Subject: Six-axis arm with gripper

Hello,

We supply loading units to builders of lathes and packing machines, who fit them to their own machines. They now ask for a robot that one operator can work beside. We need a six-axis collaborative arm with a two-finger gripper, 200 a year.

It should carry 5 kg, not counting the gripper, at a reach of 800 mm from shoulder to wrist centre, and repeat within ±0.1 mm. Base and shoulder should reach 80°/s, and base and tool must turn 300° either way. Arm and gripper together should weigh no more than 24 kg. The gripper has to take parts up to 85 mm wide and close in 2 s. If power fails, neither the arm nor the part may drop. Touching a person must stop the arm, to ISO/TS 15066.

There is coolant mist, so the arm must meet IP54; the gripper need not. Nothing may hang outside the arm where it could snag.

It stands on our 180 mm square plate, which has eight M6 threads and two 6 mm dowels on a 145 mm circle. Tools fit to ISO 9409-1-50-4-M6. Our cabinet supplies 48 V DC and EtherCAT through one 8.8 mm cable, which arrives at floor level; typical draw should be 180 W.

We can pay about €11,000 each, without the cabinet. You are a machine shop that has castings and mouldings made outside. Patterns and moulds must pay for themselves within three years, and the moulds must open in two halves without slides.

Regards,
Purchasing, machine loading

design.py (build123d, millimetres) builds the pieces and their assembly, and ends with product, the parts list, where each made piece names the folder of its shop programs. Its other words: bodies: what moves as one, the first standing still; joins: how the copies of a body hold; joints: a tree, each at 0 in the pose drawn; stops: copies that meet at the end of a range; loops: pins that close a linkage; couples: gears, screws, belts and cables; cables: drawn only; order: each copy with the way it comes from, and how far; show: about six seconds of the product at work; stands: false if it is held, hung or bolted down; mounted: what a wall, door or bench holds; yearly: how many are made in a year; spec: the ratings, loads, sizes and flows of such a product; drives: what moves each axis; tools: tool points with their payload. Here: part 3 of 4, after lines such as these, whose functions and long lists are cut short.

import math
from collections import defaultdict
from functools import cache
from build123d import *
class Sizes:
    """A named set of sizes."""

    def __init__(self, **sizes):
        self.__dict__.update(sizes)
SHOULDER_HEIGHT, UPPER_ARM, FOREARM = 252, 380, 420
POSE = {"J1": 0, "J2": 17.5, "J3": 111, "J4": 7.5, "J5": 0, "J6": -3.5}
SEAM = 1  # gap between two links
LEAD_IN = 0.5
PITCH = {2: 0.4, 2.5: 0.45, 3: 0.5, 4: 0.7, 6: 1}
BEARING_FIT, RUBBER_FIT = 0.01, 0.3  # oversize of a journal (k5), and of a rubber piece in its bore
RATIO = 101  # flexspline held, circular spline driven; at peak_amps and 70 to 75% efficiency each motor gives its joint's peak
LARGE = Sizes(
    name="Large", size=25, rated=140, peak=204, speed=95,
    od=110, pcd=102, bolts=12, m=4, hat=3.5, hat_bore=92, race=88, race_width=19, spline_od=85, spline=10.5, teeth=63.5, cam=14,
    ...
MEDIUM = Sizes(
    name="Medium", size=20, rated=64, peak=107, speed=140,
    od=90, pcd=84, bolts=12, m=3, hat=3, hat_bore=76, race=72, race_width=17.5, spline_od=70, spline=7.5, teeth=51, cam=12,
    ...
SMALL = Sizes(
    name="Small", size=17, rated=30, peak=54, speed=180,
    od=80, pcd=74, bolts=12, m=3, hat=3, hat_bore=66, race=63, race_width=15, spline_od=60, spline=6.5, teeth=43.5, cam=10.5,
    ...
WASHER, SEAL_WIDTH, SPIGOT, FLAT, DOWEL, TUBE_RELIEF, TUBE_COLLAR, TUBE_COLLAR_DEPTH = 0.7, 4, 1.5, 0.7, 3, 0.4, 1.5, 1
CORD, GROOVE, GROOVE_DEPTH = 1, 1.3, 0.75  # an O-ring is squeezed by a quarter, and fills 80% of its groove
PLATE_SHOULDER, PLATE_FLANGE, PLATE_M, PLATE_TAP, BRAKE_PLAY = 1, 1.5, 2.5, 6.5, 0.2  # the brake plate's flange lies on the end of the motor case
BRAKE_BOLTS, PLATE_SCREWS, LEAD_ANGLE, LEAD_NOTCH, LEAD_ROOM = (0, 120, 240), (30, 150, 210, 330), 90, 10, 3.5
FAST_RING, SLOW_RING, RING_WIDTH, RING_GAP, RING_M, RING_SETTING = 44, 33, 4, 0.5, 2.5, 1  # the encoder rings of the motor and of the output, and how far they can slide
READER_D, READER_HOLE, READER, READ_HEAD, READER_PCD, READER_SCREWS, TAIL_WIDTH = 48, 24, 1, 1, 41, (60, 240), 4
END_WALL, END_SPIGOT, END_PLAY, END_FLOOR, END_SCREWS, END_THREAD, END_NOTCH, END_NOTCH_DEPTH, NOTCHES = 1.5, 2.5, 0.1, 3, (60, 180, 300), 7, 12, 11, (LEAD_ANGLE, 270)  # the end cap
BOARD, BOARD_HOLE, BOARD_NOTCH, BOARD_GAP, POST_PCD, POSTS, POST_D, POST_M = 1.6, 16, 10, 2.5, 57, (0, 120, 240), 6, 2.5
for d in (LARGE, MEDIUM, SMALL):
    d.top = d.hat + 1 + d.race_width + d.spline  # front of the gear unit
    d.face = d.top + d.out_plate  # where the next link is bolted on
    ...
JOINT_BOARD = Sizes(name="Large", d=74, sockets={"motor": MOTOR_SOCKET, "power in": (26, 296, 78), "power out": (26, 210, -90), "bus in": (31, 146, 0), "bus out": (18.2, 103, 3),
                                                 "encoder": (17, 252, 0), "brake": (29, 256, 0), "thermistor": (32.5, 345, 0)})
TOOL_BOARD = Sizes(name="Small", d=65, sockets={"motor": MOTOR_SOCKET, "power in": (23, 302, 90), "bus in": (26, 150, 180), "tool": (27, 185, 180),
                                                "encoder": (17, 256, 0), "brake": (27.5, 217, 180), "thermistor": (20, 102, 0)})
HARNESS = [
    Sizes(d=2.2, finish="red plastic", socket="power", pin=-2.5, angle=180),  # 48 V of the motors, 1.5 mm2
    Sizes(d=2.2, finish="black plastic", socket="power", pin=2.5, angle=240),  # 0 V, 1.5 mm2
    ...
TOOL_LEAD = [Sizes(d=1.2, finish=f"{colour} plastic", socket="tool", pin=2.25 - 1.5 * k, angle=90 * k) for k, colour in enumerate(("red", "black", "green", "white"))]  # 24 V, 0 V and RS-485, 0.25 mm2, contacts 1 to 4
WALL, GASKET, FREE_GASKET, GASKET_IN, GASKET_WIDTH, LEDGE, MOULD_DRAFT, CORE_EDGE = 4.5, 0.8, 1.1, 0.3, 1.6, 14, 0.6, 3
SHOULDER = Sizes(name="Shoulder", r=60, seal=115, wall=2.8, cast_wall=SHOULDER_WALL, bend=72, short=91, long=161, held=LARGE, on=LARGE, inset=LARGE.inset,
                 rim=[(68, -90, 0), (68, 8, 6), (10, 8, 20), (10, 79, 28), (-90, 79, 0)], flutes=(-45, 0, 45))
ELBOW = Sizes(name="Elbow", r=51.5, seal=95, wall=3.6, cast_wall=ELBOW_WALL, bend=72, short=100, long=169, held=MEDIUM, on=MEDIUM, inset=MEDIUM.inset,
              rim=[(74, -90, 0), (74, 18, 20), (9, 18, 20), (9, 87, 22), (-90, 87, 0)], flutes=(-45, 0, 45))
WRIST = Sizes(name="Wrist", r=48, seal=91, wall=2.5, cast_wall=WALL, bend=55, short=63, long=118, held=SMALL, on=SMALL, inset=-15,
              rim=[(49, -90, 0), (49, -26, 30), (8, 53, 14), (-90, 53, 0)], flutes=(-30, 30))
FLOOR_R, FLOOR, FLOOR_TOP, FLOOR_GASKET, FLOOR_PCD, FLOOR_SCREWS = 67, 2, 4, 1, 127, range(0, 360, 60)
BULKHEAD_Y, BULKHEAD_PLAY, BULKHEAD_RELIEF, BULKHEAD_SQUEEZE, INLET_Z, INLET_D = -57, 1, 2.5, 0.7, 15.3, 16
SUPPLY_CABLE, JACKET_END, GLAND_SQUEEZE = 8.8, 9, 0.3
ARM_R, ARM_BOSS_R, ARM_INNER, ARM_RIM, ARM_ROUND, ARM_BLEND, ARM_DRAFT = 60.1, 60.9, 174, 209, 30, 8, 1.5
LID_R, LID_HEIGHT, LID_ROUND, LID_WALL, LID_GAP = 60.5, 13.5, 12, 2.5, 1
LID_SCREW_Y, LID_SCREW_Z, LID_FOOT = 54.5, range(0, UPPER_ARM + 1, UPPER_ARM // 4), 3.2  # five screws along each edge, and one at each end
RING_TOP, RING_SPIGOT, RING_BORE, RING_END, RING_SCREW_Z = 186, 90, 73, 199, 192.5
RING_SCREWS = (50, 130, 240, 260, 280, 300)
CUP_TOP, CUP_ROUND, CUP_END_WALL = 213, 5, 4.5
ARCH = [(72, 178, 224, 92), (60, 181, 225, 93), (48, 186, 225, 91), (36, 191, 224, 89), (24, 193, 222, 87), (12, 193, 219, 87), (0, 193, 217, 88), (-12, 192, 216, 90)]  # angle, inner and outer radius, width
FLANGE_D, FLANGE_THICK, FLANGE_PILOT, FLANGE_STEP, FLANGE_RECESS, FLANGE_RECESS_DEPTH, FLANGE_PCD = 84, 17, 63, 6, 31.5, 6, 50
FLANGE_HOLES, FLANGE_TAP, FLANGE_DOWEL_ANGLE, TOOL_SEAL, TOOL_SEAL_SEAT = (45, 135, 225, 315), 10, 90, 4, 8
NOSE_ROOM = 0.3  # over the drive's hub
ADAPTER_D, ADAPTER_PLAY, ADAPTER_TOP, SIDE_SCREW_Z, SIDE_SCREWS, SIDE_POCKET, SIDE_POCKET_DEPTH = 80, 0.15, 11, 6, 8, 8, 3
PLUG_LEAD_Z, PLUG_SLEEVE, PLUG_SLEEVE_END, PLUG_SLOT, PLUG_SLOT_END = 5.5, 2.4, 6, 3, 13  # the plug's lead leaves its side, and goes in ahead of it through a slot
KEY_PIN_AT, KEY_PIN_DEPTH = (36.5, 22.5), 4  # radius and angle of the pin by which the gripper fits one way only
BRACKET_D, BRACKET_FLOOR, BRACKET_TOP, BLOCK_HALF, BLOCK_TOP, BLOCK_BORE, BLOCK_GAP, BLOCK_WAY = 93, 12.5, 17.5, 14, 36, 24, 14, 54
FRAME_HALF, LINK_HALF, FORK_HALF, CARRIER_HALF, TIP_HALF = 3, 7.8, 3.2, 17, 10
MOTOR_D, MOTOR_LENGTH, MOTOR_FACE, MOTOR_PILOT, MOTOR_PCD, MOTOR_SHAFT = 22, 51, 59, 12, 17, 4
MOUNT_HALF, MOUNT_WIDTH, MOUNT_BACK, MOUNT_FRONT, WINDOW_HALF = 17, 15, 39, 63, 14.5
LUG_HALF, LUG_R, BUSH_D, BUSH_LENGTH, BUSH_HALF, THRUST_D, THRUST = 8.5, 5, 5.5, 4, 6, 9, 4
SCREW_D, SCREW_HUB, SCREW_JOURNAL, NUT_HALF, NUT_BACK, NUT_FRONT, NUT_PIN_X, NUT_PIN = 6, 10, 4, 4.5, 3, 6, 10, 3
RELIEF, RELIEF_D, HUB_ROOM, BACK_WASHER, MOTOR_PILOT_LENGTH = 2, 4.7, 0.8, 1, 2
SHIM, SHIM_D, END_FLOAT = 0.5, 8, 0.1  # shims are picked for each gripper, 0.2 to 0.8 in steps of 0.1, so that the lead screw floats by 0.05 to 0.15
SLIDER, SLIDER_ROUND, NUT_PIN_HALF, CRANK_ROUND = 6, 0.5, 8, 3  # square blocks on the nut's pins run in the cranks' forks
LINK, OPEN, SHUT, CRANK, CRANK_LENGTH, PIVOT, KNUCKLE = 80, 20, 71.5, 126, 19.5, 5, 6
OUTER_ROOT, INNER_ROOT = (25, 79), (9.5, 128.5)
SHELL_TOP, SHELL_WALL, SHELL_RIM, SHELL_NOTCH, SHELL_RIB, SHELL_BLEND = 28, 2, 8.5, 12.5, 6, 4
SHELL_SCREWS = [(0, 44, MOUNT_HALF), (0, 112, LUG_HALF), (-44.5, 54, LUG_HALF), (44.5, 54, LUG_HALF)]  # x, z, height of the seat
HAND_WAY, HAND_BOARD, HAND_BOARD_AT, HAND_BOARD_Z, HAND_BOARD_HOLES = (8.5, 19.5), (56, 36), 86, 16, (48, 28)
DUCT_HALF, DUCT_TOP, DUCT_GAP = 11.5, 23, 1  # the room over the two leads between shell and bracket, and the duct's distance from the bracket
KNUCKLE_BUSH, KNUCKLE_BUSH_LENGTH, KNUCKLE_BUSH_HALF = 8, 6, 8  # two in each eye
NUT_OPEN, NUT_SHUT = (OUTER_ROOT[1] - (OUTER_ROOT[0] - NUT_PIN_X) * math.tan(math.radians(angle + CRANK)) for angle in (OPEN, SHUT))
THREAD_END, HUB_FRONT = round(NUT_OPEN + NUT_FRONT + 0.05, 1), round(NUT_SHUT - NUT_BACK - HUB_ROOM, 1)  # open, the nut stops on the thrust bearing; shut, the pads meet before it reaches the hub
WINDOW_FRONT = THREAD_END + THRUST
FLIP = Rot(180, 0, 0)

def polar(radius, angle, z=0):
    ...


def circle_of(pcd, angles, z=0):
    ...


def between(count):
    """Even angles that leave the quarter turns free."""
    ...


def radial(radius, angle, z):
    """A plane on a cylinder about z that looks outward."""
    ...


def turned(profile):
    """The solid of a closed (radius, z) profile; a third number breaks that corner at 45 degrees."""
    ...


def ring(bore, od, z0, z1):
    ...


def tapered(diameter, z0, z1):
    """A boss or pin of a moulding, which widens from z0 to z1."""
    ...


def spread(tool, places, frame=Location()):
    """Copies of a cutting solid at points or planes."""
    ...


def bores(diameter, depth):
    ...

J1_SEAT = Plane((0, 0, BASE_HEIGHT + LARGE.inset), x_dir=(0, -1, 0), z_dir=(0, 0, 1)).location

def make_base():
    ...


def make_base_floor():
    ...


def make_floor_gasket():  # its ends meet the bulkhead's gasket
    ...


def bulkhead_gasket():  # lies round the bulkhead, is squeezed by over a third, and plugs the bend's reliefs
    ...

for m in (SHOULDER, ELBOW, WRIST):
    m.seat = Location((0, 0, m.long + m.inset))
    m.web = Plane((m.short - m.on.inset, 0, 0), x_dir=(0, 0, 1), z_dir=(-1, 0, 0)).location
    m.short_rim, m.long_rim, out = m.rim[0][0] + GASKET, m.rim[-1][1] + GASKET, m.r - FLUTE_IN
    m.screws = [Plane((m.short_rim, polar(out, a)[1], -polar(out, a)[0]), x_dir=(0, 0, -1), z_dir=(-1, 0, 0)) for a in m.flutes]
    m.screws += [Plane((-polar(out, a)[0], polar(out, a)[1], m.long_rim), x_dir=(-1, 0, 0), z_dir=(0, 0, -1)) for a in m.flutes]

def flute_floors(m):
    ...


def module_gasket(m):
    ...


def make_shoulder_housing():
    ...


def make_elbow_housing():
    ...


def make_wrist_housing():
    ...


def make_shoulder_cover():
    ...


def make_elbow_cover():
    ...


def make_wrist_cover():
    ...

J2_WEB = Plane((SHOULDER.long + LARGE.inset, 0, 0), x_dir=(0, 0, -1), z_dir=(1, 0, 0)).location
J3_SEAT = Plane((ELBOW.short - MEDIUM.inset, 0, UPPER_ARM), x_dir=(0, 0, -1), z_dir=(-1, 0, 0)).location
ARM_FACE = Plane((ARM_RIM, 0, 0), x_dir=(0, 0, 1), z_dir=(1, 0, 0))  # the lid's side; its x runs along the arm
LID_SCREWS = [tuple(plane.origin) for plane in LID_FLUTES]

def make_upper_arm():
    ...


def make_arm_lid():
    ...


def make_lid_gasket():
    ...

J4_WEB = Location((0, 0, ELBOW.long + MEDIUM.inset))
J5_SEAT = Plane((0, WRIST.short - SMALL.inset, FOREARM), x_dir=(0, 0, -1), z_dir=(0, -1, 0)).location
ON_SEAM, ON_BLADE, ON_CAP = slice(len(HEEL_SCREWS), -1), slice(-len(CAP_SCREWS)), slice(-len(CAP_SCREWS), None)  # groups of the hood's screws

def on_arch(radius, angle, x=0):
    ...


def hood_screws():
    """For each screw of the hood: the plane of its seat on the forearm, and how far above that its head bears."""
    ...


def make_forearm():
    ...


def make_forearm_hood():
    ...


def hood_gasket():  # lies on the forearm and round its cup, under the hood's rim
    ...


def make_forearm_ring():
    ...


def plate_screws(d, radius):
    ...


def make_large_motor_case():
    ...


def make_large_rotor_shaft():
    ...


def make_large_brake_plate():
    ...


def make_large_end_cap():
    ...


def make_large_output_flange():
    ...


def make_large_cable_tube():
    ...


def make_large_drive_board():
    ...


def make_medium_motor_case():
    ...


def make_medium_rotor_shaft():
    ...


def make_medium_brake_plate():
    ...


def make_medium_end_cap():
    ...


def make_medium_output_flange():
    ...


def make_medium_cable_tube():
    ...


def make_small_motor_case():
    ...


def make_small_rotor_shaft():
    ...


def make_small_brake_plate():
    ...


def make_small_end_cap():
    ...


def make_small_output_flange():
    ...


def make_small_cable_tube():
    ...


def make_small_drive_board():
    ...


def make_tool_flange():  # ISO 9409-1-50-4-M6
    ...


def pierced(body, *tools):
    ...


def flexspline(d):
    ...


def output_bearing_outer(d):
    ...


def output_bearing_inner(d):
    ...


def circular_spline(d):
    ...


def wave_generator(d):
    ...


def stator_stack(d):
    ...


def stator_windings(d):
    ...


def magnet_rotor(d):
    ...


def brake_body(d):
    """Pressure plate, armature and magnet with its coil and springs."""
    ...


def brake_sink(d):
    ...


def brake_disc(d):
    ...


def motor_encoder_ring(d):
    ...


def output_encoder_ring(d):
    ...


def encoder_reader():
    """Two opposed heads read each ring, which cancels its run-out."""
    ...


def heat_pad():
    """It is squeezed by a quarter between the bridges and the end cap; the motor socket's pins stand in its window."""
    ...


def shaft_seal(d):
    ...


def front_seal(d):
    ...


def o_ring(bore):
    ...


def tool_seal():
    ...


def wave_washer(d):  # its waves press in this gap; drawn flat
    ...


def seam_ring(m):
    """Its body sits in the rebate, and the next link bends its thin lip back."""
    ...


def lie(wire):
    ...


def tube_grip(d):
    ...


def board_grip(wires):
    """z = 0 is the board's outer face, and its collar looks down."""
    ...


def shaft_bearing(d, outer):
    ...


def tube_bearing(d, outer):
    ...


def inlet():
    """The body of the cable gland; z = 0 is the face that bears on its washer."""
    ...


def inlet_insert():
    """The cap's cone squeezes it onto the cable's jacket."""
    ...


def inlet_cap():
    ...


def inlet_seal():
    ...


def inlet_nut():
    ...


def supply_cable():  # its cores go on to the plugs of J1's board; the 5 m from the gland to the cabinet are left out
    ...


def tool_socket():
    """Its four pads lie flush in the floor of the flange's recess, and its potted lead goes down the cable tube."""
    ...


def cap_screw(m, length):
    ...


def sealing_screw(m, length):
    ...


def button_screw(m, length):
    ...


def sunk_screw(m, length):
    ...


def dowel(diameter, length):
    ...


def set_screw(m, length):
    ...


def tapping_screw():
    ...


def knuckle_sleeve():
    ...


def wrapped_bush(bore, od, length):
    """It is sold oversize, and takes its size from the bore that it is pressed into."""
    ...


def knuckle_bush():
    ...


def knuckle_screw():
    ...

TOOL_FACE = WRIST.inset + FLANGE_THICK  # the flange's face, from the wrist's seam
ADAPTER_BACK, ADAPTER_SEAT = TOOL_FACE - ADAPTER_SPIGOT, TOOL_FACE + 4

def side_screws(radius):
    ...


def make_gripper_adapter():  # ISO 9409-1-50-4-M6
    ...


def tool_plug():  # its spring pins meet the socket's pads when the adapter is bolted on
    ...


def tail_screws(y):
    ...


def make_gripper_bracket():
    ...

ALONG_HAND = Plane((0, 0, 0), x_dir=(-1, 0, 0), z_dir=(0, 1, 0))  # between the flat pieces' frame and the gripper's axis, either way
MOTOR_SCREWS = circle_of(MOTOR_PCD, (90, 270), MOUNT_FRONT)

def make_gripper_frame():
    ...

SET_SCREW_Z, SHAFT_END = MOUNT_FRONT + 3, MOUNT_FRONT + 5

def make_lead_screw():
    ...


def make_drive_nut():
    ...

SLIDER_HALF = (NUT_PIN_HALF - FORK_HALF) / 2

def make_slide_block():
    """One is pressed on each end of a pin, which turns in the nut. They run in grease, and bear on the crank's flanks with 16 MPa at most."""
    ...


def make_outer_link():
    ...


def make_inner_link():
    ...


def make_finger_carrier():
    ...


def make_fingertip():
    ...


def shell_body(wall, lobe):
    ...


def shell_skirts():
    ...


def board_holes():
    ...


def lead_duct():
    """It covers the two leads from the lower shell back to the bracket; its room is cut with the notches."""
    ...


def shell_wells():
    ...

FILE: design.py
def gripper_shell(lower):
    with BuildPart() as room:
        add(shell_body(SHELL_WALL, lower))
        add(spread(tapered(2 * LUG_R - 0.4, 0, SHELL_TOP), SHELL_SCREWS), mode=Mode.SUBTRACT)
        if lower:  # bosses of the gripper's board
            bosses = [(x, HAND_BOARD_AT + y, HAND_BOARD_Z + BOARD) for x, y in board_holes()]
            add(spread(tapered(5, 0, SHELL_TOP), bosses), mode=Mode.SUBTRACT)
            add(spread(tapered(1.7, 6.5, 0), bosses))
    with BuildPart() as shell:
        add(shell_body(0, lower))
        if lower:
            add(lead_duct())
        add(room.part, mode=Mode.SUBTRACT)
        add(shell_skirts())
        notches = [((0, MOUNT_BACK + 4.5), 2 * MOUNT_WIDTH + 0.8, 15, MOUNT_HALF)]  # for the motor's mount
        notches += [((side * (LINK + SHELL_RIB) / 2, INNER_ROOT[1] + 21), LINK, 60, SHELL_NOTCH) for side in (-1, 1)]  # for the inner links, with a rib between them
        notches += [((side * HAND_WAY[0], MOUNT_BACK), 5, 9, DUCT_TOP) for side in (-1, 1) if lower]  # for the two leads
        notches += [((0, (BRACKET_TOP + MOUNT_BACK - 2.5) / 2), 2 * DUCT_HALF, MOUNT_BACK - 2.5 - BRACKET_TOP, DUCT_TOP)] * lower  # the room in their duct
        for at, width, length, height in notches:
            with BuildSketch(Plane.XY.offset(height)):
                with Locations(at):
                    Rectangle(width, length)
            extrude(amount=-height, taper=-2, mode=Mode.SUBTRACT)
        add(shell_wells(), mode=Mode.SUBTRACT)
    return shell.part


def make_upper_shell():
    return gripper_shell(False)


def make_lower_shell():
    return gripper_shell(True)


def make_gripper_board():
    with BuildPart() as board:
        with BuildSketch():
            Rectangle(*HAND_BOARD)
            with Locations(*board_holes()):
                Circle(2.7 / 2, mode=Mode.SUBTRACT)
        extrude(amount=BOARD)
    return board.part


def gripper_motor():
    back = MOTOR_FACE - MOTOR_LENGTH
    body = turned([(0, back), (MOTOR_D / 2, back, LEAD_IN), (MOTOR_D / 2, MOTOR_FACE, 0.3), (MOTOR_PILOT / 2 - 0.02, MOTOR_FACE), (MOTOR_PILOT / 2 - 0.02, MOTOR_FACE + MOTOR_PILOT_LENGTH),
                   (MOTOR_SHAFT / 2 + 0.03, MOTOR_FACE + MOTOR_PILOT_LENGTH), (MOTOR_SHAFT / 2 + 0.03, MOTOR_FACE - 6), (0, MOTOR_FACE - 6)])
    return pierced(body, spread(bores(2, 5), [(x, y, MOTOR_FACE) for x, y, _ in MOTOR_SCREWS]))


def gripper_motor_shaft():
    flat = Pos(0, MOTOR_SHAFT / 2 - 0.5, MOUNT_FRONT) * Box(MOTOR_SHAFT, 1, 10, align=(Align.CENTER, Align.MIN, Align.MIN))
    return pierced(Pos(0, 0, SHAFT_END) * bores(MOTOR_SHAFT, SHAFT_END - MOTOR_FACE + 6), flat)


def journal_bush():
    return wrapped_bush(SCREW_JOURNAL, BUSH_D, BUSH_LENGTH)


def thrust_washer():
    """The thrust bearing's washer that lies on the frame."""
    return ring(SCREW_JOURNAL + 0.2, THRUST_D, -1.2, 0)


def back_washer():
    """It takes the thrust of opening from the screw's hub to the gear motor's case, past the motor's bearing."""
    return ring(MOTOR_SHAFT + 0.5, SCREW_HUB - 0.5, 0, BACK_WASHER)


def shim():
    return ring(MOTOR_SHAFT + 0.06, SHIM_D, 0, SHIM)


def thrust_race():
    """Its washer on the screw's shoulder, with the cage of balls."""
    bore, rim, cage = SCREW_JOURNAL / 2, THRUST_D / 2, 1.2 - THRUST
    return turned([(bore, -THRUST), (rim, -THRUST), (rim, cage), (rim - 0.5, cage), (rim - 0.5, -1.21), (bore + 0.5, -1.21), (bore + 0.5, cage), (bore, cage)])


# ---------------------------------------------------------------- where everything stands

BASE_AT = Location()
COLUMN_AT = Pos(0, 0, SHOULDER_HEIGHT) * Rot(0, 0, POSE["J1"])
SHOULDER_AT = COLUMN_AT * Rot(0, 90, 0)
ARM_AT = COLUMN_AT * Rot(POSE["J2"], 0, 0)
LID_AT = ARM_AT * ARM_FACE.location
ELBOW_AT = ARM_AT * Pos(0, 0, UPPER_ARM) * Rot(POSE["J3"], 0, 0)
FOREARM_AT = ELBOW_AT * Rot(0, 0, POSE["J4"])
WRIST_AT = FOREARM_AT * Pos(0, 0, FOREARM) * Rot(0, POSE["J5"], 0) * Rot(0, 0, 90)
TOOL_AT = WRIST_AT * Pos(0, 0, WRIST.long) * Rot(0, 0, POSE["J6"] - 90)
FLANGE_AT = TOOL_AT * Pos(0, 0, WRIST.inset)
HAND_AT = TOOL_AT * ALONG_HAND.location
HAND_SIDES = {"left": HAND_AT, "right": HAND_AT * Rot(0, 180, 0)}

# Each axis: its drive, the link that carries it, the link that it turns, the output face as each of the two sees it, and the sense of the axis
AXES = {
    "J1": (LARGE, "base", "shoulder", J1_SEAT, SHOULDER_AT * SHOULDER.web, 1),
    "J2": (LARGE, "shoulder", "upper arm", SHOULDER_AT * SHOULDER.seat, ARM_AT * J2_WEB, 1),
    "J3": (MEDIUM, "upper arm", "elbow", ARM_AT * J3_SEAT, ELBOW_AT * ELBOW.web, -1),
    "J4": (MEDIUM, "elbow", "forearm", ELBOW_AT * ELBOW.seat, FOREARM_AT * J4_WEB, 1),
    "J5": (SMALL, "forearm", "wrist", FOREARM_AT * J5_SEAT, WRIST_AT * WRIST.web, -1),
    "J6": (SMALL, "wrist", "tool", WRIST_AT * WRIST.seat, FLANGE_AT, 1),
}

PLACES, BODIES, JOINS, ORDER, CABLES = defaultdict(list), defaultdict(list, base=[]), [], [], []


def point(frame, at=(0, 0, 0)):
    return list((frame * Pos(*at)).position)


def way(frame, along=(0, 0, 1)):
    return [round(v, 11) for v in ((frame * Pos(*along)).position - frame.position).normalized()]


def put(piece, body, *places):
    """Stands copies of a piece on a body, and gives their names."""
    first = len(PLACES[piece]) + 1
    PLACES[piece] += places
    names = [f"{piece}-{first + k}" for k in range(len(places))]
    BODIES[body] += names
    return names


def step(copies, frame, along=(0, 0, 1), travel=60):
    return {"put": copies, "from": way(frame, along), "travel": travel}


def screws(piece, body, frame, places, turn=Location()):
    """Stands screws at points or planes of a frame, and gives the steps that drive them."""
    spots = [frame * (p.location if isinstance(p, Plane) else Location(p)) * turn for p in places]
    by_way = defaultdict(list)
    for name, spot in zip(put(piece, body, *spots), spots):
        by_way[tuple(round(v, 5) for v in way(spot))].append(name)
    return [{"put": names, "from": list(along), "travel": int(piece.rpartition("x")[2].split(".")[0]) + 4} for along, names in by_way.items()]


def join(a, b, how):
    JOINS.append([a[0], b[0], how])


BACK = (0, 0, -1)


def board_of(axis):
    return TOOL_BOARD if axis == "J6" else JOINT_BOARD


def build_drive(axis):
    """Puts one drive together on the bench, and slides it into its seat."""
    d, host, guest, seat, web, _ = AXES[axis]
    fixed, out, rotor, n = seat * Pos(0, 0, -d.face), web * Pos(0, 0, -d.face), f"{axis} rotor", d.name
    kin = "Small" if d is SMALL else "Large"  # the two larger sizes share these pieces
    at = lambda z, frame=fixed: frame * Pos(0, 0, z)
    case, shaft = put(f"{n} motor case", host, fixed), put(f"{n} rotor shaft", rotor, fixed)
    stator = put(f"{n} stator", host, fixed) + put(f"{n} windings", host, fixed)
    magnets, plate = put(f"{n} rotor", rotor, fixed), put(f"{n} brake plate", host, fixed)
    seal = put(f"{kin} shaft seal", host, at(SPIGOT - SEAL_WIDTH - 0.2))
    rear = put(f"{kin} bearing inner", rotor, at(d.back + SPIGOT)) + put(f"{kin} bearing outer", host, at(d.back + SPIGOT))
    front = put(f"{kin} bearing inner", rotor, at(d.front)) + put(f"{kin} bearing outer", guest, at(d.front))
    tail = put(f"{kin} tube bearing inner", guest, at(d.tube_end)) + put(f"{kin} tube bearing outer", host, at(d.tube_end))
    gear = put(f"{n} flexspline", host, fixed) + put(f"{n} output bearing outer", host, fixed) + put(f"{n} output bearing inner", guest, out)
    gear += put(f"{n} circular spline", guest, out) + put(f"{n} wave generator", rotor, fixed)
    flange, tube = put(f"{n} output flange", guest, out), put(f"{n} cable tube", guest, out)
    lip = put(f"{kin} front seal", guest, at(d.seal_seat, out) * FLIP)
    hat_ring, spline_ring = put(f"O-ring {d.hat_ring}x{CORD}", host, at(-GROOVE_DEPTH / 2)), put(f"O-ring {d.spline_ring}x{CORD}", guest, at(d.top + GROOVE_DEPTH / 2, out))
    pin = put("Dowel 3x10", guest, out * Pos(*polar(d.out_pcd / 2, 270, d.top)))
    brake, cap = put(f"{n} brake", host, fixed) + put(f"{n} brake disc", rotor, fixed), put(f"{n} end cap", host, fixed)
    fast, slow = put(f"{kin} motor encoder ring", rotor, at(d.fast)), put(f"{kin} output encoder ring", guest, at(d.slow, out))
    ring_screw = lambda body, frame, radius: screws(f"Set screw M{RING_M}x4", body, frame, [radial(radius + 4, 90, -RING_WIDTH / 2)])
    pad, board = put("Heat pad", host, at(d.end_back)), put(f"{board_of(axis).name} drive board", host, at(d.board_front) * FLIP)
    rear_grip = put("Tool lead grip" if axis == "J6" else "Board grip", host, at(d.board_front - BOARD))
    front_grip = put(f"{kin} tube grip", guest, at(d.nose)) if axis != "J6" else []
    steps = [
        {"put": case}, step(stator, fixed, BACK), step(seal, fixed, travel=10),
        {"group": f"{axis} shaft", "steps": [{"put": shaft}, step(magnets, fixed, BACK, 80), step(rear, fixed, BACK)]},
        step([f"@{axis} shaft"], fixed, BACK, 110), step(plate, fixed, BACK),
        *screws(f"Sunk screw M{PLATE_M}x8", host, fixed, plate_screws(d, d.case_od / 2 - 0.5)),
        step(hat_ring, fixed), step(gear, fixed),
        *screws(f"Screw M{d.m}x{d.keeper}", host, fixed, circle_of(d.pcd, (90, 270), d.hat + d.race_width)),
        *screws(f"Screw M{d.cam_m}x{d.cam_bolt}", rotor, fixed, circle_of(d.cam_pcd, between(4), d.top - d.cam_sink)),
        step(front, fixed, travel=20), step(put(f"{kin} wave washer", guest, at(d.front + d.bearing_width, out)), fixed, travel=10),
        {"group": f"{axis} flange", "steps": [{"put": flange}, step(lip, fixed, BACK, 20), step(spline_ring, fixed, BACK, 10)]}, step([f"@{axis} flange"], fixed, travel=25),
        *screws("Sunk screw M3x10", guest, out, circle_of(d.out_pcd, (0, 180), d.face - 0.2)),
        step(pin, fixed, travel=15), step(tube, fixed, travel=150), *[step(front_grip, fixed, travel=10)] * len(front_grip), step(brake, fixed, BACK),
        *screws(f"Screw M3x{d.brake_bolt}", host, fixed, circle_of(d.brake_pcd, BRAKE_BOLTS, d.brake_back + brake_sink(d)), FLIP),
        step(fast, fixed, BACK, 20), *ring_screw(rotor, at(d.fast), d.hub / 2 - FLAT),
        step(slow, fixed, BACK, 15), *ring_screw(guest, at(d.slow, out), (d.tail + BEARING_FIT) / 2), step(tail, fixed, BACK, 10),
        {"group": f"{axis} end cap", "steps": [{"put": cap}, step(put("Encoder reader", host, at(d.end_floor)), fixed, travel=45),
                                               *screws("Screw M2x4", host, fixed, circle_of(READER_PCD, READER_SCREWS, d.end_floor + READER))]},
        step([f"@{axis} end cap"], fixed, BACK, 45), *screws("Sunk screw M3x20", host, fixed, circle_of(d.brake_pcd, END_SCREWS, d.end_back + 0.2), FLIP), step(pad, fixed, BACK, 10),
    ]
    boarding = [step(board, fixed, BACK, 15), *screws("Screw M2.5x6", host, fixed, circle_of(POST_PCD, POSTS, d.board_front - BOARD), FLIP), step(rear_grip, fixed, BACK, 10)]
    late = board_of(axis).d > d.case_od  # such a board doesn't pass the seat, and is fitted from behind
    for a, b, how in ((stator, case, "glue"), (magnets, shaft, "glue"), (seal, case, "press"), (rear, shaft, "press"), (rear[1:], plate, "glue"), (front, shaft, "press"), (tube, flange, "glue"), (pin, flange, "press"),
                      (lip, flange, "press"), (tail, tube, "press"), (pad, cap, "glue"), (rear_grip, board, "press"), *[(front_grip, tube, "press")] * len(front_grip)):
        join(a, b, how)
    ORDER.extend([{"group": f"{axis} drive", "steps": steps + boarding * (not late)}, step([f"@{axis} drive"], fixed, travel=170)])
    ORDER.extend(screws(f"Screw M{d.m}x{d.long_bolt}", host, fixed, circle_of(d.pcd, between(d.bolts), d.hat + d.race_width)) + boarding * late)
    return Sizes(stator=stator[0], rotor=magnets[0], spline=gear[-2], cam=gear[-1])


def bolt_on(axis, piece, frame, carrier, module):
    """The drive of an axis, the seal at its seam, and the link that it turns."""
    d, host, guest, seat, web, _ = AXES[axis]
    DRIVES[axis] = build_drive(axis)
    seal = put(f"{module.name} seam seal", host, seat * Pos(0, 0, -d.inset - SEAM / 2)) if module else []
    link = put(piece, guest, frame)
    if seal:
        join(seal, [f"{carrier}-1"], "press")
        ORDER.append(step(seal, seat, travel=25))
    ORDER.extend([step(link, seat, travel=30), *screws(f"Screw M{d.m}x{d.out_bolt}", guest, web, circle_of(d.out_pcd, between(d.out_bolts), d.web))])


DRIVES = {}
ORDER.append({"put": put("Base", "base", BASE_AT)})
bolt_on("J1", "Shoulder housing", SHOULDER_AT, "Base", SHOULDER)
bolt_on("J2", "Upper arm", LID_AT, "Shoulder housing", SHOULDER)
bolt_on("J3", "Elbow housing", ELBOW_AT, "Upper arm", ELBOW)
bolt_on("J4", "Forearm ring", FOREARM_AT * J4_WEB, "Elbow housing", ELBOW)
ORDER.append(step(put("Forearm", "forearm", FOREARM_AT), FOREARM_AT, travel=25))
ORDER += screws("Sunk screw M4x12", "forearm", FOREARM_AT, [radial(ELBOW.r, angle, RING_SCREW_Z) for angle in RING_SCREWS])
bolt_on("J5", "Wrist housing", WRIST_AT, "Forearm", WRIST)
bolt_on("J6", "Tool flange", FLANGE_AT, "Wrist housing", None)
ORDER.append(step(put("Tool seal", "wrist", TOOL_AT * Pos(0, 0, -SEAM / 2 - TOOL_SEAL_SEAT)), TOOL_AT, travel=20))
ORDER.append(step(put("Tool socket", "tool", TOOL_AT * Pos(0, 0, TOOL_FACE - FLANGE_RECESS_DEPTH)), TOOL_AT, travel=15))
JOINS += [["Tool seal-1", "Wrist housing-1", "press"], ["Tool socket-1", "Tool flange-1", "glue"]]

# Floor, inlet and covers
INLET_AT = Plane((0, BULKHEAD_Y - 2 * FLOOR, INLET_Z), x_dir=(1, 0, 0), z_dir=(0, -1, 0)).location
GLAND_AT = INLET_AT * Pos(0, 0, GASKET)
ORDER.append({"group": "floor", "steps": [{"put": put("Base floor", "base", Pos(0, 0, FLOOR_TOP - FLOOR))}, step(put("Inlet seal", "base", INLET_AT), INLET_AT, travel=20),
                                          step([name for piece in ("Inlet", "Inlet insert", "Inlet cap") for name in put(piece, "base", GLAND_AT)], INLET_AT, travel=20),
                                          step(put("Inlet nut", "base", INLET_AT * Pos(0, 0, -FLOOR)), INLET_AT, BACK, 20), step(put("Supply cable", "base", GLAND_AT), INLET_AT, travel=40),
                                          step(put("Bulkhead gasket", "base", BASE_AT), BASE_AT, travel=30), step(put("Floor gasket", "base", Pos(0, 0, FLOOR_TOP)), BASE_AT, travel=30)]})
JOINS += [["Bulkhead gasket-1", "Base floor-1", "glue"], ["Inlet insert-1", "Supply cable-1", "clamp"]]
ORDER += [step(["@floor"], BASE_AT, BACK, 40), *screws("Button screw M3x8", "base", BASE_AT, circle_of(FLOOR_PCD, FLOOR_SCREWS, FLOOR_TOP - FLOOR), FLIP)]
for m, frame in ((SHOULDER, SHOULDER_AT), (ELBOW, ELBOW_AT), (WRIST, WRIST_AT)):
    body = m.name.lower()
    ORDER += [step(put(f"{m.name} {piece}", body, frame), frame, (-1, 0, -1), 120) for piece in ("gasket", "cover")]
    ORDER += screws("Sealing screw M3x16", body, frame, flute_floors(m))
    JOINS.append([f"{m.name} gasket-1", f"{m.name} housing-1", "glue"])
ORDER += [step(put("Lid gasket", "upper arm", LID_AT), LID_AT, travel=20), step(put("Arm lid", "upper arm", LID_AT * Pos(0, 0, LID_GAP)), LID_AT, travel=30)]
ORDER += screws("Screw M3x10", "upper arm", LID_AT * Pos(0, 0, LID_GAP + LID_FOOT), LID_SCREWS)
ORDER += [step(put(piece, "forearm", FOREARM_AT), FOREARM_AT, (0, 1, 0), 90) for piece in ("Hood gasket", "Forearm hood")]
JOINS.append(["Hood gasket-1", "Forearm-1", "glue"])
ORDER += screws("Sealing screw M3x12", "forearm", FOREARM_AT, [plane.offset(foot) for plane, foot in hood_screws()[ON_BLADE]])
ORDER += screws("Sealing screw M3x16", "forearm", FOREARM_AT, [plane.offset(foot) for plane, foot in hood_screws()[ON_CAP]])

# Gripper
NUT_AT, THRUST_AT, SHIM_AT = HAND_AT * Pos(0, NUT_OPEN), TOOL_AT * Pos(0, 0, WINDOW_FRONT), TOOL_AT * Pos(0, 0, MOTOR_FACE + MOTOR_PILOT_LENGTH)
SLIDERS = {side: frame * Pos(NUT_PIN_X, NUT_OPEN) * Rot(0, 0, OPEN + CRANK) for side, frame in HAND_SIDES.items()}
nut_steps = [{"put": put("Drive nut", "nut", NUT_AT)}]
for side, at in SLIDERS.items():
    pin = put("Hard pin 3x16", f"{side} slider", at * Pos(0, 0, -NUT_PIN_HALF))
    nut_steps.append(step(pin, at, travel=20))
    for end in (at, at * FLIP):
        block = put("Slide block", f"{side} slider", end * Pos(0, 0, NUT_PIN_HALF - SLIDER_HALF))
        nut_steps.append(step(block, end, travel=10))
        join(pin, block, "press")
steps = [{"put": put("Gripper frame", "tool", HAND_AT)},
         step(put("Journal bush", "tool", THRUST_AT), TOOL_AT, BACK, 90), step(put("Thrust washer", "tool", THRUST_AT) + put("Thrust race", "lead screw", THRUST_AT), HAND_AT, travel=20),
         {"group": "nut", "steps": nut_steps}, step(["@nut"], HAND_AT, travel=30), step(put("Lead screw", "lead screw", TOOL_AT), TOOL_AT, BACK, 100),
         step(put("Back washer", "tool", SHIM_AT * Pos(0, 0, SHIM)), TOOL_AT, BACK), step(put("Shim", "tool", SHIM_AT), TOOL_AT, BACK),
         step(put("Gripper motor", "tool", TOOL_AT) + put("Gripper motor shaft", "lead screw", TOOL_AT), TOOL_AT, BACK),
         *screws("Set screw M3x3", "lead screw", TOOL_AT, [radial(MOTOR_SHAFT / 2 + 2.5, 90, SET_SCREW_Z)]), *screws("Screw M2x8", "tool", TOOL_AT, MOTOR_SCREWS)]
JOINS.append(["Journal bush-1", "Gripper frame-1", "press"])
FINGERS = {}
for side, frame in HAND_SIDES.items():
    outer, inner = (frame * Pos(*root) * Rot(0, 0, OPEN) for root in (OUTER_ROOT, INNER_ROOT))
    finger = frame * Pos(*INNER_ROOT) * Pos(*polar(LINK, OPEN))
    FINGERS[side] = Sizes(outer=outer, inner=inner, finger=finger)
    for piece, at, pin, half, moves in (("Outer link", outer, "Hard pin 5x16", 8, [polar(-8, CRANK), (60, 0, 0)]), ("Inner link", inner, "Hard pin 5x24", 12, [(60, 0, 0)])):
        link, dowel_pin = put(piece, f"{side} {piece.lower()}", at), put(pin, "tool", at * Pos(0, 0, -half))
        eye_ends = [at * Pos(LINK, 0) * turn * Pos(0, 0, KNUCKLE_BUSH_HALF - KNUCKLE_BUSH_LENGTH) for turn in (Location(), FLIP)]
        name = f"{side} {piece.lower()} with its bushes"
        bushes = put("Knuckle bush", f"{side} {piece.lower()}", *eye_ends)
        JOINS += [[bush, link[0], "press"] for bush in bushes]
        steps.append({"group": name, "steps": [{"put": link}, *[step([bush], end, travel=15) for bush, end in zip(bushes, eye_ends)]]})
        steps += [{"put": [f"@{name}"], "path": [[round(v * Vector(move).length, 3) for v in way(at, move)] for move in moves]}, step(dowel_pin, at, travel=30)]
        join(dowel_pin, ["Gripper frame-1"], "press")
    carrier, pad = put("Finger carrier", f"{side} finger", finger), put("Fingertip", f"{side} finger", finger)
    knuckles = [frame * Pos(*root) * Pos(*polar(LINK, OPEN)) for root in (OUTER_ROOT, INNER_ROOT)]
    top = HAND_AT.inverse() * frame  # the sleeves go in from the upper side on both fingers
    heads = lambda turn: [at * top.inverse() * turn * Pos(0, 0, CARRIER_HALF) * Rot(0, 0, 35) for at in knuckles]
    steps += [step(carrier, finger, (0, 1, 0), 80), step(put("Knuckle sleeve", f"{side} finger", *heads(Location())), HAND_AT, travel=40),
              step(put("Knuckle screw", f"{side} finger", *heads(FLIP)), HAND_AT, BACK, 15), step(pad, finger, (0, 1, 0))]
    join(pad, carrier, "glue")
LOWER_AT = HAND_SIDES["right"]
HAND_BOARD_PLACE = LOWER_AT * Pos(0, HAND_BOARD_AT, HAND_BOARD_Z)
shell_screws = [(x, y, seat + 3) for x, y, seat in SHELL_SCREWS]
steps += [step(put("Upper shell", "tool", HAND_AT), HAND_AT, travel=30), *screws("Screw M3x8", "tool", HAND_AT, shell_screws),
          step(put("Gripper bracket", "tool", TOOL_AT), TOOL_AT, BACK, 30), *screws("Screw M3x25", "tool", TOOL_AT, tail_screws(-BLOCK_HALF))]
KEY_PIN = put("Dowel 3x10", "tool", TOOL_AT * Pos(*polar(*KEY_PIN_AT, ADAPTER_TOP + KEY_PIN_DEPTH - 10)))
ORDER += [{"group": "adapter", "steps": [{"put": put("Gripper adapter", "tool", TOOL_AT)}, step(put("Tool plug", "tool", TOOL_AT), TOOL_AT, BACK, 15),
                                         step(put("Dowel 6x12", "tool", TOOL_AT * Pos(*polar(FLANGE_PCD / 2, FLANGE_DOWEL_ANGLE, TOOL_FACE - 5))), TOOL_AT, BACK, 15),
                                         step(KEY_PIN, TOOL_AT, travel=15)]},
          step(["@adapter"], TOOL_AT, travel=20), *screws("Screw M6x12", "tool", TOOL_AT, circle_of(FLANGE_PCD, FLANGE_HOLES, ADAPTER_SEAT)),
          {"group": "gripper", "steps": steps}, step(["@gripper"], TOOL_AT, travel=25), *screws("Button screw M4x8", "tool", TOOL_AT, side_screws(BRACKET_D / 2 - SIDE_POCKET_DEPTH)),
          {"group": "lower shell", "steps": [{"put": put("Lower shell", "tool", LOWER_AT)}, step(put("Gripper board", "tool", HAND_BOARD_PLACE), HAND_BOARD_PLACE, BACK, 20),
                                             *screws("Tapping screw 2.2x6.5", "tool", HAND_BOARD_PLACE, [(x, y, 0) for x, y in board_holes()], FLIP)]},
          step(["@lower shell"], LOWER_AT, travel=30), *screws("Screw M3x8", "tool", LOWER_AT, shell_screws)]  # last, once both leads are plugged into its board
JOINS += [["Dowel 6x12-1", "Gripper adapter-1", "press"], [KEY_PIN[0], "Gripper adapter-1", "press"], ["Tool plug-1", "Gripper adapter-1", "glue"]]


# ---------------------------------------------------------------- wiring

# Each lead ends at its socket; its plug, which is fitted once the lead is threaded, is left out
THIN_LEAD, FLAT_LEAD, PHASE_PITCH, BEND, LANE = 2, 1, 2.3, 3.1, 12  # BEND: radius in cable diameters
CONTACTS = {"motor": (2, 2.6), "power": (2, 2.6), "bus": (4.5, 1.2), "tool": (4.5, 1.2), "encoder": (4, 2), "brake": (4, 2), "thermistor": (4, 2)}  # where a lead meets the contacts: how far from the socket's middle, and how high
# The way from each socket: how far it runs straight, and then its corners (x, y, height over the board)
JOINT_BOARD.ways = {
    "power in": (15, (35, -15.5, 4.5)),
    "power out": (21, (-24, 11, 7.5)),
    "bus in": (6.5, (-29, 29.5, 7), (-18, 25.5, 8.5)),
    "bus out": (8, (2, 28, 10)),
    "motor": (22, (-0.5, 37.5, -2.5)),
    "thermistor": (4, (38, -5, 7), (10, 25.5, 6), (2.5, 33.5, 0.5), (0, 35.5, -6.5)),
    "brake": (5, (-4.5, -37.5, -3.5)),
    "encoder": (2, (-3.5, -26.5, 5.5), (-1, -35.5, -1.5)),
}
TOOL_BOARD.ways = {
    "power in": (15,),
    "bus in": (2.5, (0, 12, 6)),
    "tool": (12,),
    "motor": (24,),
    "thermistor": (2, (-1.5, 29.5, 1)),
    "brake": (4, (-12, -14, 6), (-3, -31, 6), (-2, -30, -5)),
    "encoder": (1.5, (-2, -28, 2)),
}


def spot(body, frame, *at):
    return body, (frame * Pos(*at)).position


def cable(diameter, finish, *spots):
    """A cable along straight runs, bent round each corner."""
    runs = [(b[1] - a[1]).normalized() for a, b in zip(spots, spots[1:])]
    through = [(*spots[0], runs[0])]
    for (body, corner), before, after in zip(spots[1:], runs, runs[1:]):
        half, radius = math.radians(before.get_angle(after)) / 2, BEND * diameter
        if half < 0.04:
            through.append((body, corner, (before + after).normalized()))
            continue
        leg, middle = radius * math.tan(half), corner + (after - before).normalized() * radius * (1 / math.cos(half) - 1)
        through += [(body, corner - before * leg, before), *[(body, middle, (before + after).normalized())] * (half > 0.3), (body, corner + after * leg, after)]
    through.append((*spots[-1], runs[-1]))
    CABLES.append({"d": diameter, "finish": finish, "through": [[body, [round(v, 3) for v in at], [round(v, 4) for v in along]] for body, at, along in through]})


def in_drive(axis, *at, turns=False):
    d, host, guest, seat, _, _ = AXES[axis]
    return spot(guest if turns else host, seat * Pos(0, 0, -d.face), *at)


def over_board(axis, x, y, height):
    return in_drive(axis, x, y, AXES[axis][0].board_front - BOARD - height)


def from_plug(axis, socket, pin=0):
    board = board_of(axis)
    (radius, angle, opens), (contact, height), (straight, *corners) = board.sockets[socket], CONTACTS[socket.split()[0]], board.ways[socket]
    middle, ahead, aside = Vector(polar(radius, angle, height)), Vector(polar(1, angle + opens)), Vector(polar(pin, angle + opens + 90))
    return [over_board(axis, *(at + aside)) for at in (middle + ahead * contact, middle + ahead * (contact + straight), *map(Vector, corners))]


def down_the_tube(axis, socket, wire, past):
    """From a plug, through both grips and the cable tube, to a corner so far past the tube's mouth."""
    d, at = AXES[axis][0], lie(wire)
    return [*from_plug(axis, socket, wire.pin), over_board(axis, *at, 8.5), in_drive(axis, *at, d.tube_end + 6), in_drive(axis, *at, d.nose - 12, turns=True), in_drive(axis, *at, d.nose + past, turns=True)]


for wire in HARNESS:
    power, out_of = wire.socket == "power", f"{wire.socket} out"
    lane = wire.pin + (-LANE if power else LANE)  # in the long links the wires lie side by side
    run = lambda axis, *spots: cable(wire.d, wire.finish, *spots, *reversed(from_plug(axis, f"{wire.socket} in", wire.pin)))
    run("J1", *[spot("base", GLAND_AT, *lie(wire), z) for z in (-JACKET_END, -2 * JACKET_END)])
    for first, second, past in (("J1", "J2", 10), ("J3", "J4", 11.5), ("J5", "J6", 5.5)):  # across a module
        run(second, *down_the_tube(first, out_of, wire, past))
    run("J3", *down_the_tube("J2", out_of, wire, 30), over_board("J3", UPPER_ARM - ARM_R, lane, 7), over_board("J3", ARM_R, lane, 7))  # over the deck, under the lid
    duct = CUP_TOP - CUP_END_WALL - 4
    arch = [spot("forearm", FOREARM_AT, *on_arch(outer - 14, angle, lane)) for angle, _, outer, _ in ARCH[2:7]]
    over_rim = [(39, -3)] if power else [(40.5, -2), (30, 6)]  # out of the spine, and round the edge of the board
    run("J5", *down_the_tube("J4", out_of, wire, duct - J4_WEB.position.Z - MEDIUM.nose + MEDIUM.face), spot("forearm", FOREARM_AT, lane, ELBOW.r + 12, duct), *arch, *[over_board("J5", x, lane, height) for x, height in over_rim])
for wire in TOOL_LEAD:
    cable(wire.d, wire.finish, *down_the_tube("J6", "tool", wire, NOSE_ROOM))

for axis, (d, *_) in AXES.items():
    lead = lambda x, side, z: in_drive(axis, x, side * d.lead_radius, z)
    for pin, colour in zip((-PHASE_PITCH, 0, PHASE_PITCH), ("brown", "orange", "grey")):
        cable(d.phase, f"{colour} plastic", lead(-pin, 1, d.stack_back - d.coil), lead(-pin, 1, d.brake_back + 2), *reversed(from_plug(axis, "motor", pin)))
    cable(FLAT_LEAD, "white plastic", lead(-4, 1, d.stack_back - d.coil), lead(-4, 1, d.brake_back + 2), *reversed(from_plug(axis, "thermistor")))
    cable(FLAT_LEAD, "black plastic", lead(-2, -1, d.brake_back), lead(-2, -1, d.brake_back - 4), *reversed(from_plug(axis, "brake")))
    cable(FLAT_LEAD, "grey plastic", *[in_drive(axis, 1, -y, d.end_floor + READER) for y in (READER_D / 2, max(board_of(axis).d / 2 - 2, d.lead_radius - 2))], *reversed(from_plug(axis, "encoder")))

hand = lambda x, y, z: spot("tool", TOOL_AT, x, -y, z)
HAND_PLUG = HAND_BOARD_AT - HAND_BOARD[1] / 2 + 4
cable(THIN_LEAD, "black rubber", hand(0, PLUG_SLEEVE_END, PLUG_LEAD_Z), hand(0, HAND_WAY[1] + 1, PLUG_LEAD_Z), hand(1, HAND_WAY[1] + 1, BRACKET_TOP), hand(HAND_WAY[0], HAND_WAY[1], 31), hand(HAND_WAY[0], HAND_WAY[1], HAND_PLUG))
cable(THIN_LEAD, "orange rubber", hand(-3, MOTOR_D / 2 - 0.4, 19), hand(-5, HAND_WAY[1], 21), hand(-HAND_WAY[0], HAND_WAY[1], 33), hand(-HAND_WAY[0], HAND_WAY[1], HAND_PLUG))


def copies(piece, shape):
    return [place * shape for place in PLACES[piece]]


if __name__ == "__main__":
    assembly = Compound(children=[
        *copies("Base", make_base()),  # Base
        *copies("Large motor case", make_large_motor_case()),  # Large motor case
        *copies("Large rotor shaft", make_large_rotor_shaft()),  # Large rotor shaft
        *copies("Large stator", stator_stack(LARGE)),  # Large stator
        *copies("Large windings", stator_windings(LARGE)),  # Large windings
        *copies("Large rotor", magnet_rotor(LARGE)),  # Large rotor
        *copies("Large brake plate", make_large_brake_plate()),  # Large brake plate
        *copies("Large tube bearing inner", tube_bearing(LARGE, False)),  # Large tube bearing inner
        *copies("Large tube bearing outer", tube_bearing(LARGE, True)),  # Large tube bearing outer
        *copies("Large shaft seal", shaft_seal(LARGE)),  # Large shaft seal
        *copies("Large bearing inner", shaft_bearing(LARGE, False)),  # Large bearing inner
        *copies("Large bearing outer", shaft_bearing(LARGE, True)),  # Large bearing outer
        *copies("Large flexspline", flexspline(LARGE)),  # Large flexspline
        *copies("Large output bearing outer", output_bearing_outer(LARGE)),  # Large output bearing outer
        *copies("Large output bearing inner", output_bearing_inner(LARGE)),  # Large output bearing inner
        *copies("Large circular spline", circular_spline(LARGE)),  # Large circular spline
        *copies("Large wave generator", wave_generator(LARGE)),  # Large wave generator
        *copies("Large output flange", make_large_output_flange()),  # Large output flange
        *copies("Large cable tube", make_large_cable_tube()),  # Large cable tube
        *copies("Dowel 3x10", dowel(3, 10)),  # Dowel 3x10
        *copies("Large tube grip", tube_grip(LARGE)),  # Large tube grip
        *copies("Large brake", brake_body(LARGE)),  # Large brake
        *copies("Large end cap", make_large_end_cap()),  # Large end cap
        *copies("Large brake disc", brake_disc(LARGE)),  # Large brake disc
        *copies("Large motor encoder ring", motor_encoder_ring(LARGE)),  # Large motor encoder ring
        *copies("Large output encoder ring", output_encoder_ring(LARGE)),  # Large output encoder ring
        *copies("Sunk screw M2.5x8", sunk_screw(PLATE_M, 8)),  # Sunk screw M2.5x8
        *copies("O-ring 93x1", o_ring(LARGE.hat_ring)),  # O-ring 93x1
        *copies("O-ring 68x1", o_ring(LARGE.spline_ring)),  # O-ring 68x1
        *copies("Large front seal", front_seal(LARGE)),  # Large front seal
        *copies("Screw M4x30", cap_screw(4, 30)),  # Screw M4x30
        *copies("Screw M3x16", cap_screw(3, 16)),  # Screw M3x16
        *copies("Large wave washer", wave_washer(LARGE)),  # Large wave washer
        *copies("Sunk screw M3x10", sunk_screw(3, 10)),  # Sunk screw M3x10
        *copies("Screw M3x25", cap_screw(3, 25)),  # Screw M3x25
        *copies("Set screw M2.5x4", set_screw(2.5, 4)),  # Set screw M2.5x4
        *copies("Encoder reader", encoder_reader()),  # Encoder reader
        *copies("Screw M2x4", cap_screw(2, 4)),  # Screw M2x4
        *copies("Sunk screw M3x20", sunk_screw(3, 20)),  # Sunk screw M3x20
        *copies("Heat pad", heat_pad()),  # Heat pad
        *copies("Board grip", board_grip(HARNESS)),  # Board grip
        *copies("Large drive board", make_large_drive_board()),  # Large drive board
        *copies("Screw M2.5x6", cap_screw(2.5, 6)),  # Screw M2.5x6
        *copies("Screw M4x40", cap_screw(4, 40)),  # Screw M4x40
        *copies("Shoulder seam seal", seam_ring(SHOULDER)),  # Shoulder seam seal
        *copies("Shoulder housing", make_shoulder_housing()),  # Shoulder housing
        *copies("Screw M4x20", cap_screw(4, 20)),  # Screw M4x20
        *copies("Upper arm", make_upper_arm()),  # Upper arm
        *copies("Medium motor case", make_medium_motor_case()),  # Medium motor case
        *copies("Medium rotor shaft", make_medium_rotor_shaft()),  # Medium rotor shaft
        *copies("Medium stator", stator_stack(MEDIUM)),  # Medium stator
        *copies("Medium windings", stator_windings(MEDIUM)),  # Medium windings
        *copies("Medium rotor", magnet_rotor(MEDIUM)),  # Medium rotor
        *copies("Medium brake plate", make_medium_brake_plate()),  # Medium brake plate
        *copies("Medium flexspline", flexspline(MEDIUM)),  # Medium flexspline
        *copies("Medium output bearing outer", output_bearing_outer(MEDIUM)),  # Medium output bearing outer
        *copies("Medium output bearing inner", output_bearing_inner(MEDIUM)),  # Medium output bearing inner
        *copies("Medium circular spline", circular_spline(MEDIUM)),  # Medium circular spline
        *copies("Medium wave generator", wave_generator(MEDIUM)),  # Medium wave generator
        *copies("Medium output flange", make_medium_output_flange()),  # Medium output flange
        *copies("O-ring 77x1", o_ring(MEDIUM.hat_ring)),  # O-ring 77x1
        *copies("O-ring 54x1", o_ring(MEDIUM.spline_ring)),  # O-ring 54x1
        *copies("Medium cable tube", make_medium_cable_tube()),  # Medium cable tube
        *copies("Medium brake", brake_body(MEDIUM)),  # Medium brake
        *copies("Medium end cap", make_medium_end_cap()),  # Medium end cap
        *copies("Medium brake disc", brake_disc(MEDIUM)),  # Medium brake disc
        *copies("Screw M2.5x16", cap_screw(2.5, 16)),  # Screw M2.5x16
        *copies("Screw M3x35", cap_screw(3, 35)),  # Screw M3x35
        *copies("Elbow seam seal", seam_ring(ELBOW)),  # Elbow seam seal
        *copies("Elbow housing", make_elbow_housing()),  # Elbow housing
        *copies("Screw M3x20", cap_screw(3, 20)),  # Screw M3x20

        *copies("Forearm ring", make_forearm_ring()),  # Forearm ring
        *copies("Forearm", make_forearm()),  # Forearm
        *copies("Sunk screw M4x12", sunk_screw(4, 12)),  # Sunk screw M4x12
        *copies("Small motor case", make_small_motor_case()),  # Small motor case
        *copies("Small rotor shaft", make_small_rotor_shaft()),  # Small rotor shaft
        *copies("Small stator", stator_stack(SMALL)),  # Small stator
        *copies("Small windings", stator_windings(SMALL)),  # Small windings
        *copies("Small rotor", magnet_rotor(SMALL)),  # Small rotor
        *copies("Small brake plate", make_small_brake_plate()),  # Small brake plate
        *copies("Small tube bearing inner", tube_bearing(SMALL, False)),  # Small tube bearing inner
        *copies("Small tube bearing outer", tube_bearing(SMALL, True)),  # Small tube bearing outer
        *copies("Small shaft seal", shaft_seal(SMALL)),  # Small shaft seal
        *copies("Small bearing inner", shaft_bearing(SMALL, False)),  # Small bearing inner
        *copies("Small bearing outer", shaft_bearing(SMALL, True)),  # Small bearing outer
        *copies("Small flexspline", flexspline(SMALL)),  # Small flexspline
        *copies("Small output bearing outer", output_bearing_outer(SMALL)),  # Small output bearing outer
        *copies("Small output bearing inner", output_bearing_inner(SMALL)),  # Small output bearing inner
        *copies("Small circular spline", circular_spline(SMALL)),  # Small circular spline
        *copies("Small wave generator", wave_generator(SMALL)),  # Small wave generator
        *copies("Small output flange", make_small_output_flange()),  # Small output flange
        *copies("O-ring 67x1", o_ring(SMALL.hat_ring)),  # O-ring 67x1
        *copies("O-ring 46x1", o_ring(SMALL.spline_ring)),  # O-ring 46x1
        *copies("Small front seal", front_seal(SMALL)),  # Small front seal
        *copies("Small cable tube", make_small_cable_tube()),  # Small cable tube
        *copies("Small tube grip", tube_grip(SMALL)),  # Small tube grip
        *copies("Small brake", brake_body(SMALL)),  # Small brake
        *copies("Small end cap", make_small_end_cap()),  # Small end cap
        *copies("Small brake disc", brake_disc(SMALL)),  # Small brake disc
        *copies("Small motor encoder ring", motor_encoder_ring(SMALL)),  # Small motor encoder ring
        *copies("Small output encoder ring", output_encoder_ring(SMALL)),  # Small output encoder ring
        *copies("Screw M3x22", cap_screw(3, 22)),  # Screw M3x22
        *copies("Screw M2x12", cap_screw(2, 12)),  # Screw M2x12
        *copies("Small wave washer", wave_washer(SMALL)),  # Small wave washer
        *copies("Small drive board", make_small_drive_board()),  # Small drive board
        *copies("Tool lead grip", board_grip(TOOL_LEAD)),  # Tool lead grip
        *copies("Screw M3x30", cap_screw(3, 30)),  # Screw M3x30
        *copies("Wrist seam seal", seam_ring(WRIST)),  # Wrist seam seal
        *copies("Wrist housing", make_wrist_housing()),  # Wrist housing
        *copies("Tool flange", make_tool_flange()),  # Tool flange
        *copies("Tool seal", tool_seal()),  # Tool seal
        *copies("Tool socket", tool_socket()),  # Tool socket
        *copies("Base floor", make_base_floor()),  # Base floor
        *copies("Inlet seal", inlet_seal()),  # Inlet seal
        *copies("Inlet", inlet()),  # Inlet
        *copies("Inlet insert", inlet_insert()),  # Inlet insert
        *copies("Inlet cap", inlet_cap()),  # Inlet cap
        *copies("Supply cable", supply_cable()),  # Supply cable
        *copies("Button screw M3x8", button_screw(3, 8)),  # Button screw M3x8
        *copies("Inlet nut", inlet_nut()),  # Inlet nut
        *copies("Bulkhead gasket", bulkhead_gasket()),  # Bulkhead gasket
        *copies("Floor gasket", make_floor_gasket()),  # Floor gasket
        *copies("Screw M3x8", cap_screw(3, 8)),  # Screw M3x8
        *copies("Shoulder gasket", module_gasket(SHOULDER)),  # Shoulder gasket
        *copies("Shoulder cover", make_shoulder_cover()),  # Shoulder cover
        *copies("Sealing screw M3x16", sealing_screw(3, 16)),  # Sealing screw M3x16
        *copies("Elbow gasket", module_gasket(ELBOW)),  # Elbow gasket
        *copies("Elbow cover", make_elbow_cover()),  # Elbow cover
        *copies("Wrist gasket", module_gasket(WRIST)),  # Wrist gasket
        *copies("Wrist cover", make_wrist_cover()),  # Wrist cover
        *copies("Lid gasket", make_lid_gasket()),  # Lid gasket
        *copies("Arm lid", make_arm_lid()),  # Arm lid
        *copies("Screw M3x10", cap_screw(3, 10)),  # Screw M3x10
        *copies("Hood gasket", hood_gasket()),  # Hood gasket
        *copies("Forearm hood", make_forearm_hood()),  # Forearm hood
        *copies("Sealing screw M3x12", sealing_screw(3, 12)),  # Sealing screw M3x12
        *copies("Gripper frame", make_gripper_frame()),  # Gripper frame
        *copies("Journal bush", journal_bush()),  # Journal bush
        *copies("Thrust washer", thrust_washer()),  # Thrust washer
        *copies("Thrust race", thrust_race()),  # Thrust race
        *copies("Drive nut", make_drive_nut()),  # Drive nut
        *copies("Hard pin 3x16", dowel(3, 16)),  # Hard pin 3x16
        *copies("Slide block", make_slide_block()),  # Slide block
        *copies("Lead screw", make_lead_screw()),  # Lead screw
        *copies("Back washer", back_washer()),  # Back washer
        *copies("Shim", shim()),  # Shim
        *copies("Gripper motor", gripper_motor()),  # Gripper motor
        *copies("Gripper motor shaft", gripper_motor_shaft()),  # Gripper motor shaft
        *copies("Screw M2x8", cap_screw(2, 8)),  # Screw M2x8
        *copies("Set screw M3x3", set_screw(3, 3)),  # Set screw M3x3
        *copies("Outer link", make_outer_link()),  # Outer link
        *copies("Hard pin 5x16", dowel(5, 16)),  # Hard pin 5x16
        *copies("Knuckle bush", knuckle_bush()),  # Knuckle bush
        *copies("Inner link", make_inner_link()),  # Inner link
        *copies("Hard pin 5x24", dowel(5, 24)),  # Hard pin 5x24
        *copies("Finger carrier", make_finger_carrier()),  # Finger carrier
        *copies("Fingertip", make_fingertip()),  # Fingertip
        *copies("Knuckle sleeve", knuckle_sleeve()),  # Knuckle sleeve
        *copies("Knuckle screw", knuckle_screw()),  # Knuckle screw
        *copies("Upper shell", make_upper_shell()),  # Upper shell
        *copies("Gripper bracket", make_gripper_bracket()),  # Gripper bracket
        *copies("Gripper adapter", make_gripper_adapter()),  # Gripper adapter
        *copies("Tool plug", tool_plug()),  # Tool plug
        *copies("Dowel 6x12", dowel(6, 12)),  # Dowel 6x12
        *copies("Screw M6x12", cap_screw(6, 12)),  # Screw M6x12
        *copies("Button screw M4x8", button_screw(4, 8)),  # Button screw M4x8
        *copies("Lower shell", make_lower_shell()),  # Lower shell
        *copies("Gripper board", make_gripper_board()),  # Gripper board
        *copies("Tapping screw 2.2x6.5", tapping_screw()),  # Tapping screw 2.2x6.5
    ])

WHITE, NAVY = "#f0f0f0 paint", "#1b2c5c plastic"
PIECES = {}


def made(name, material, finish, **more):
    PIECES[name] = {"folder": name.lower().replace(" ", "_"), "material": material, "finish": finish, **more}


def bought(name, sold_as, material, finish, grams, **more):
    PIECES[name] = {"bought": sold_as, "material": material, "finish": finish, "grams": grams, **more}


def thread(m, start, depth, male=False, pitch=None):
    x, y, z = (round(v, 3) for v in start)
    return {"male": male, "d": m, "pitch": pitch or PITCH[m], "from": [x, y, z], "to": [x, y, z - depth]}


for name in ("Base", "Shoulder housing", "Upper arm", "Elbow housing", "Forearm", "Wrist housing"):
    made(name, "aluminium A356", WHITE)  # the foundry supplies them heat-treated to T6
for name in ("Shoulder cover", "Elbow cover", "Wrist cover", "Arm lid", "Upper shell", "Lower shell"):
    made(name, "PC-ABS", NAVY)
made("Forearm hood", "PC-ABS", "#f0f0f0 plastic")
made("Lid gasket", "foam", "dark grey rubber")
made("Floor gasket", "rubber NBR", "black rubber")
made("Base floor", "aluminium 5052-H32", "black anodised aluminium")
made("Forearm ring", "aluminium 6061-T6", WHITE)
made("Gripper bracket", "aluminium 6061-T6", WHITE)
made("Tool flange", "aluminium 7075-T6", "dark grey anodised aluminium")
for name in ("Gripper adapter", "Gripper frame", "Inner link", "Finger carrier"):
    made(name, "aluminium 6061-T6", "anodised aluminium")
made("Outer link", "aluminium 6061-T6", "#3a362e anodised aluminium")
made("Lead screw", "stainless steel 303", "stainless steel", threads=[thread(SCREW_D, (0, 0, THREAD_END), THREAD_END - HUB_FRONT - RELIEF, True)])
made("Drive nut", "phosphor bronze", "bronze", threads=[{"male": False, "d": SCREW_D, "pitch": PITCH[SCREW_D], "from": [0, NUT_FRONT, 0], "to": [0, -NUT_BACK, 0]}])
made("Slide block", "phosphor bronze", "bronze")
made("Fingertip", "rubber NBR", "black rubber")
made("Gripper board", "FR4", "green")

for d in (LARGE, MEDIUM, SMALL):
    n, grams = d.name, d.grams
    for piece in ("motor case", "brake plate", "end cap", "output flange", "cable tube"):
        made(f"{n} {piece}", "aluminium 7075-T6" if piece == "output flange" else "aluminium 6061-T6", "anodised aluminium")
    made(f"{n} rotor shaft", "alloy steel 42CrMo4", "steel")
    gear = f"strain wave reducer, high-torque hat unit {d.size} with sealed crossed roller bearing, {RATIO} to 1, {d.rated} N m average, {d.peak} N m peak"
    bought(f"{n} flexspline", gear, "alloy steel", "bright steel", grams["hat"])
    bought(f"{n} output bearing outer", gear, "bearing steel", "grey steel", grams["outer"])
    bought(f"{n} output bearing inner", gear, "bearing steel", "bright steel", grams["inner"])
    bought(f"{n} circular spline", gear, "ductile iron", "grey steel", grams["spline"],
           threads=[thread(m, p, d.spline) for m, angles in ((d.m, between(d.out_bolts)), (3, (0, 180))) for p in circle_of(d.out_pcd, angles, d.top)])
    bought(f"{n} wave generator", gear, "alloy steel", "bright steel", grams["cam"])
    motor = f"frameless torque motor {d.stator} x {d.stack}, bore {d.rotor_bore}, {d.torque} N m at {d.amps} A, {d.peak_amps} A peak, 48 V, with thermistor"
    bought(f"{n} stator", motor, "laminated silicon steel", "steel", grams["stack"])
    bought(f"{n} windings", motor, "copper, potted", "copper", grams["coils"])
    bought(f"{n} rotor", motor, "steel ring with neodymium magnets", "nickel", grams["rotor"])
    brake = f"spring-applied brake {d.brake_torque} N m, 48 V 7 W, hollow, {d.brake_od} x {d.brake}"
    bought(f"{n} brake", brake, "mild steel S235", "zinc steel", grams["brake"], threads=[thread(3, p, -END_THREAD) for p in circle_of(d.brake_pcd, END_SCREWS, d.brake_back)])
    bought(f"{n} brake disc", brake, "steel with linings", "black linings", grams["disc"])
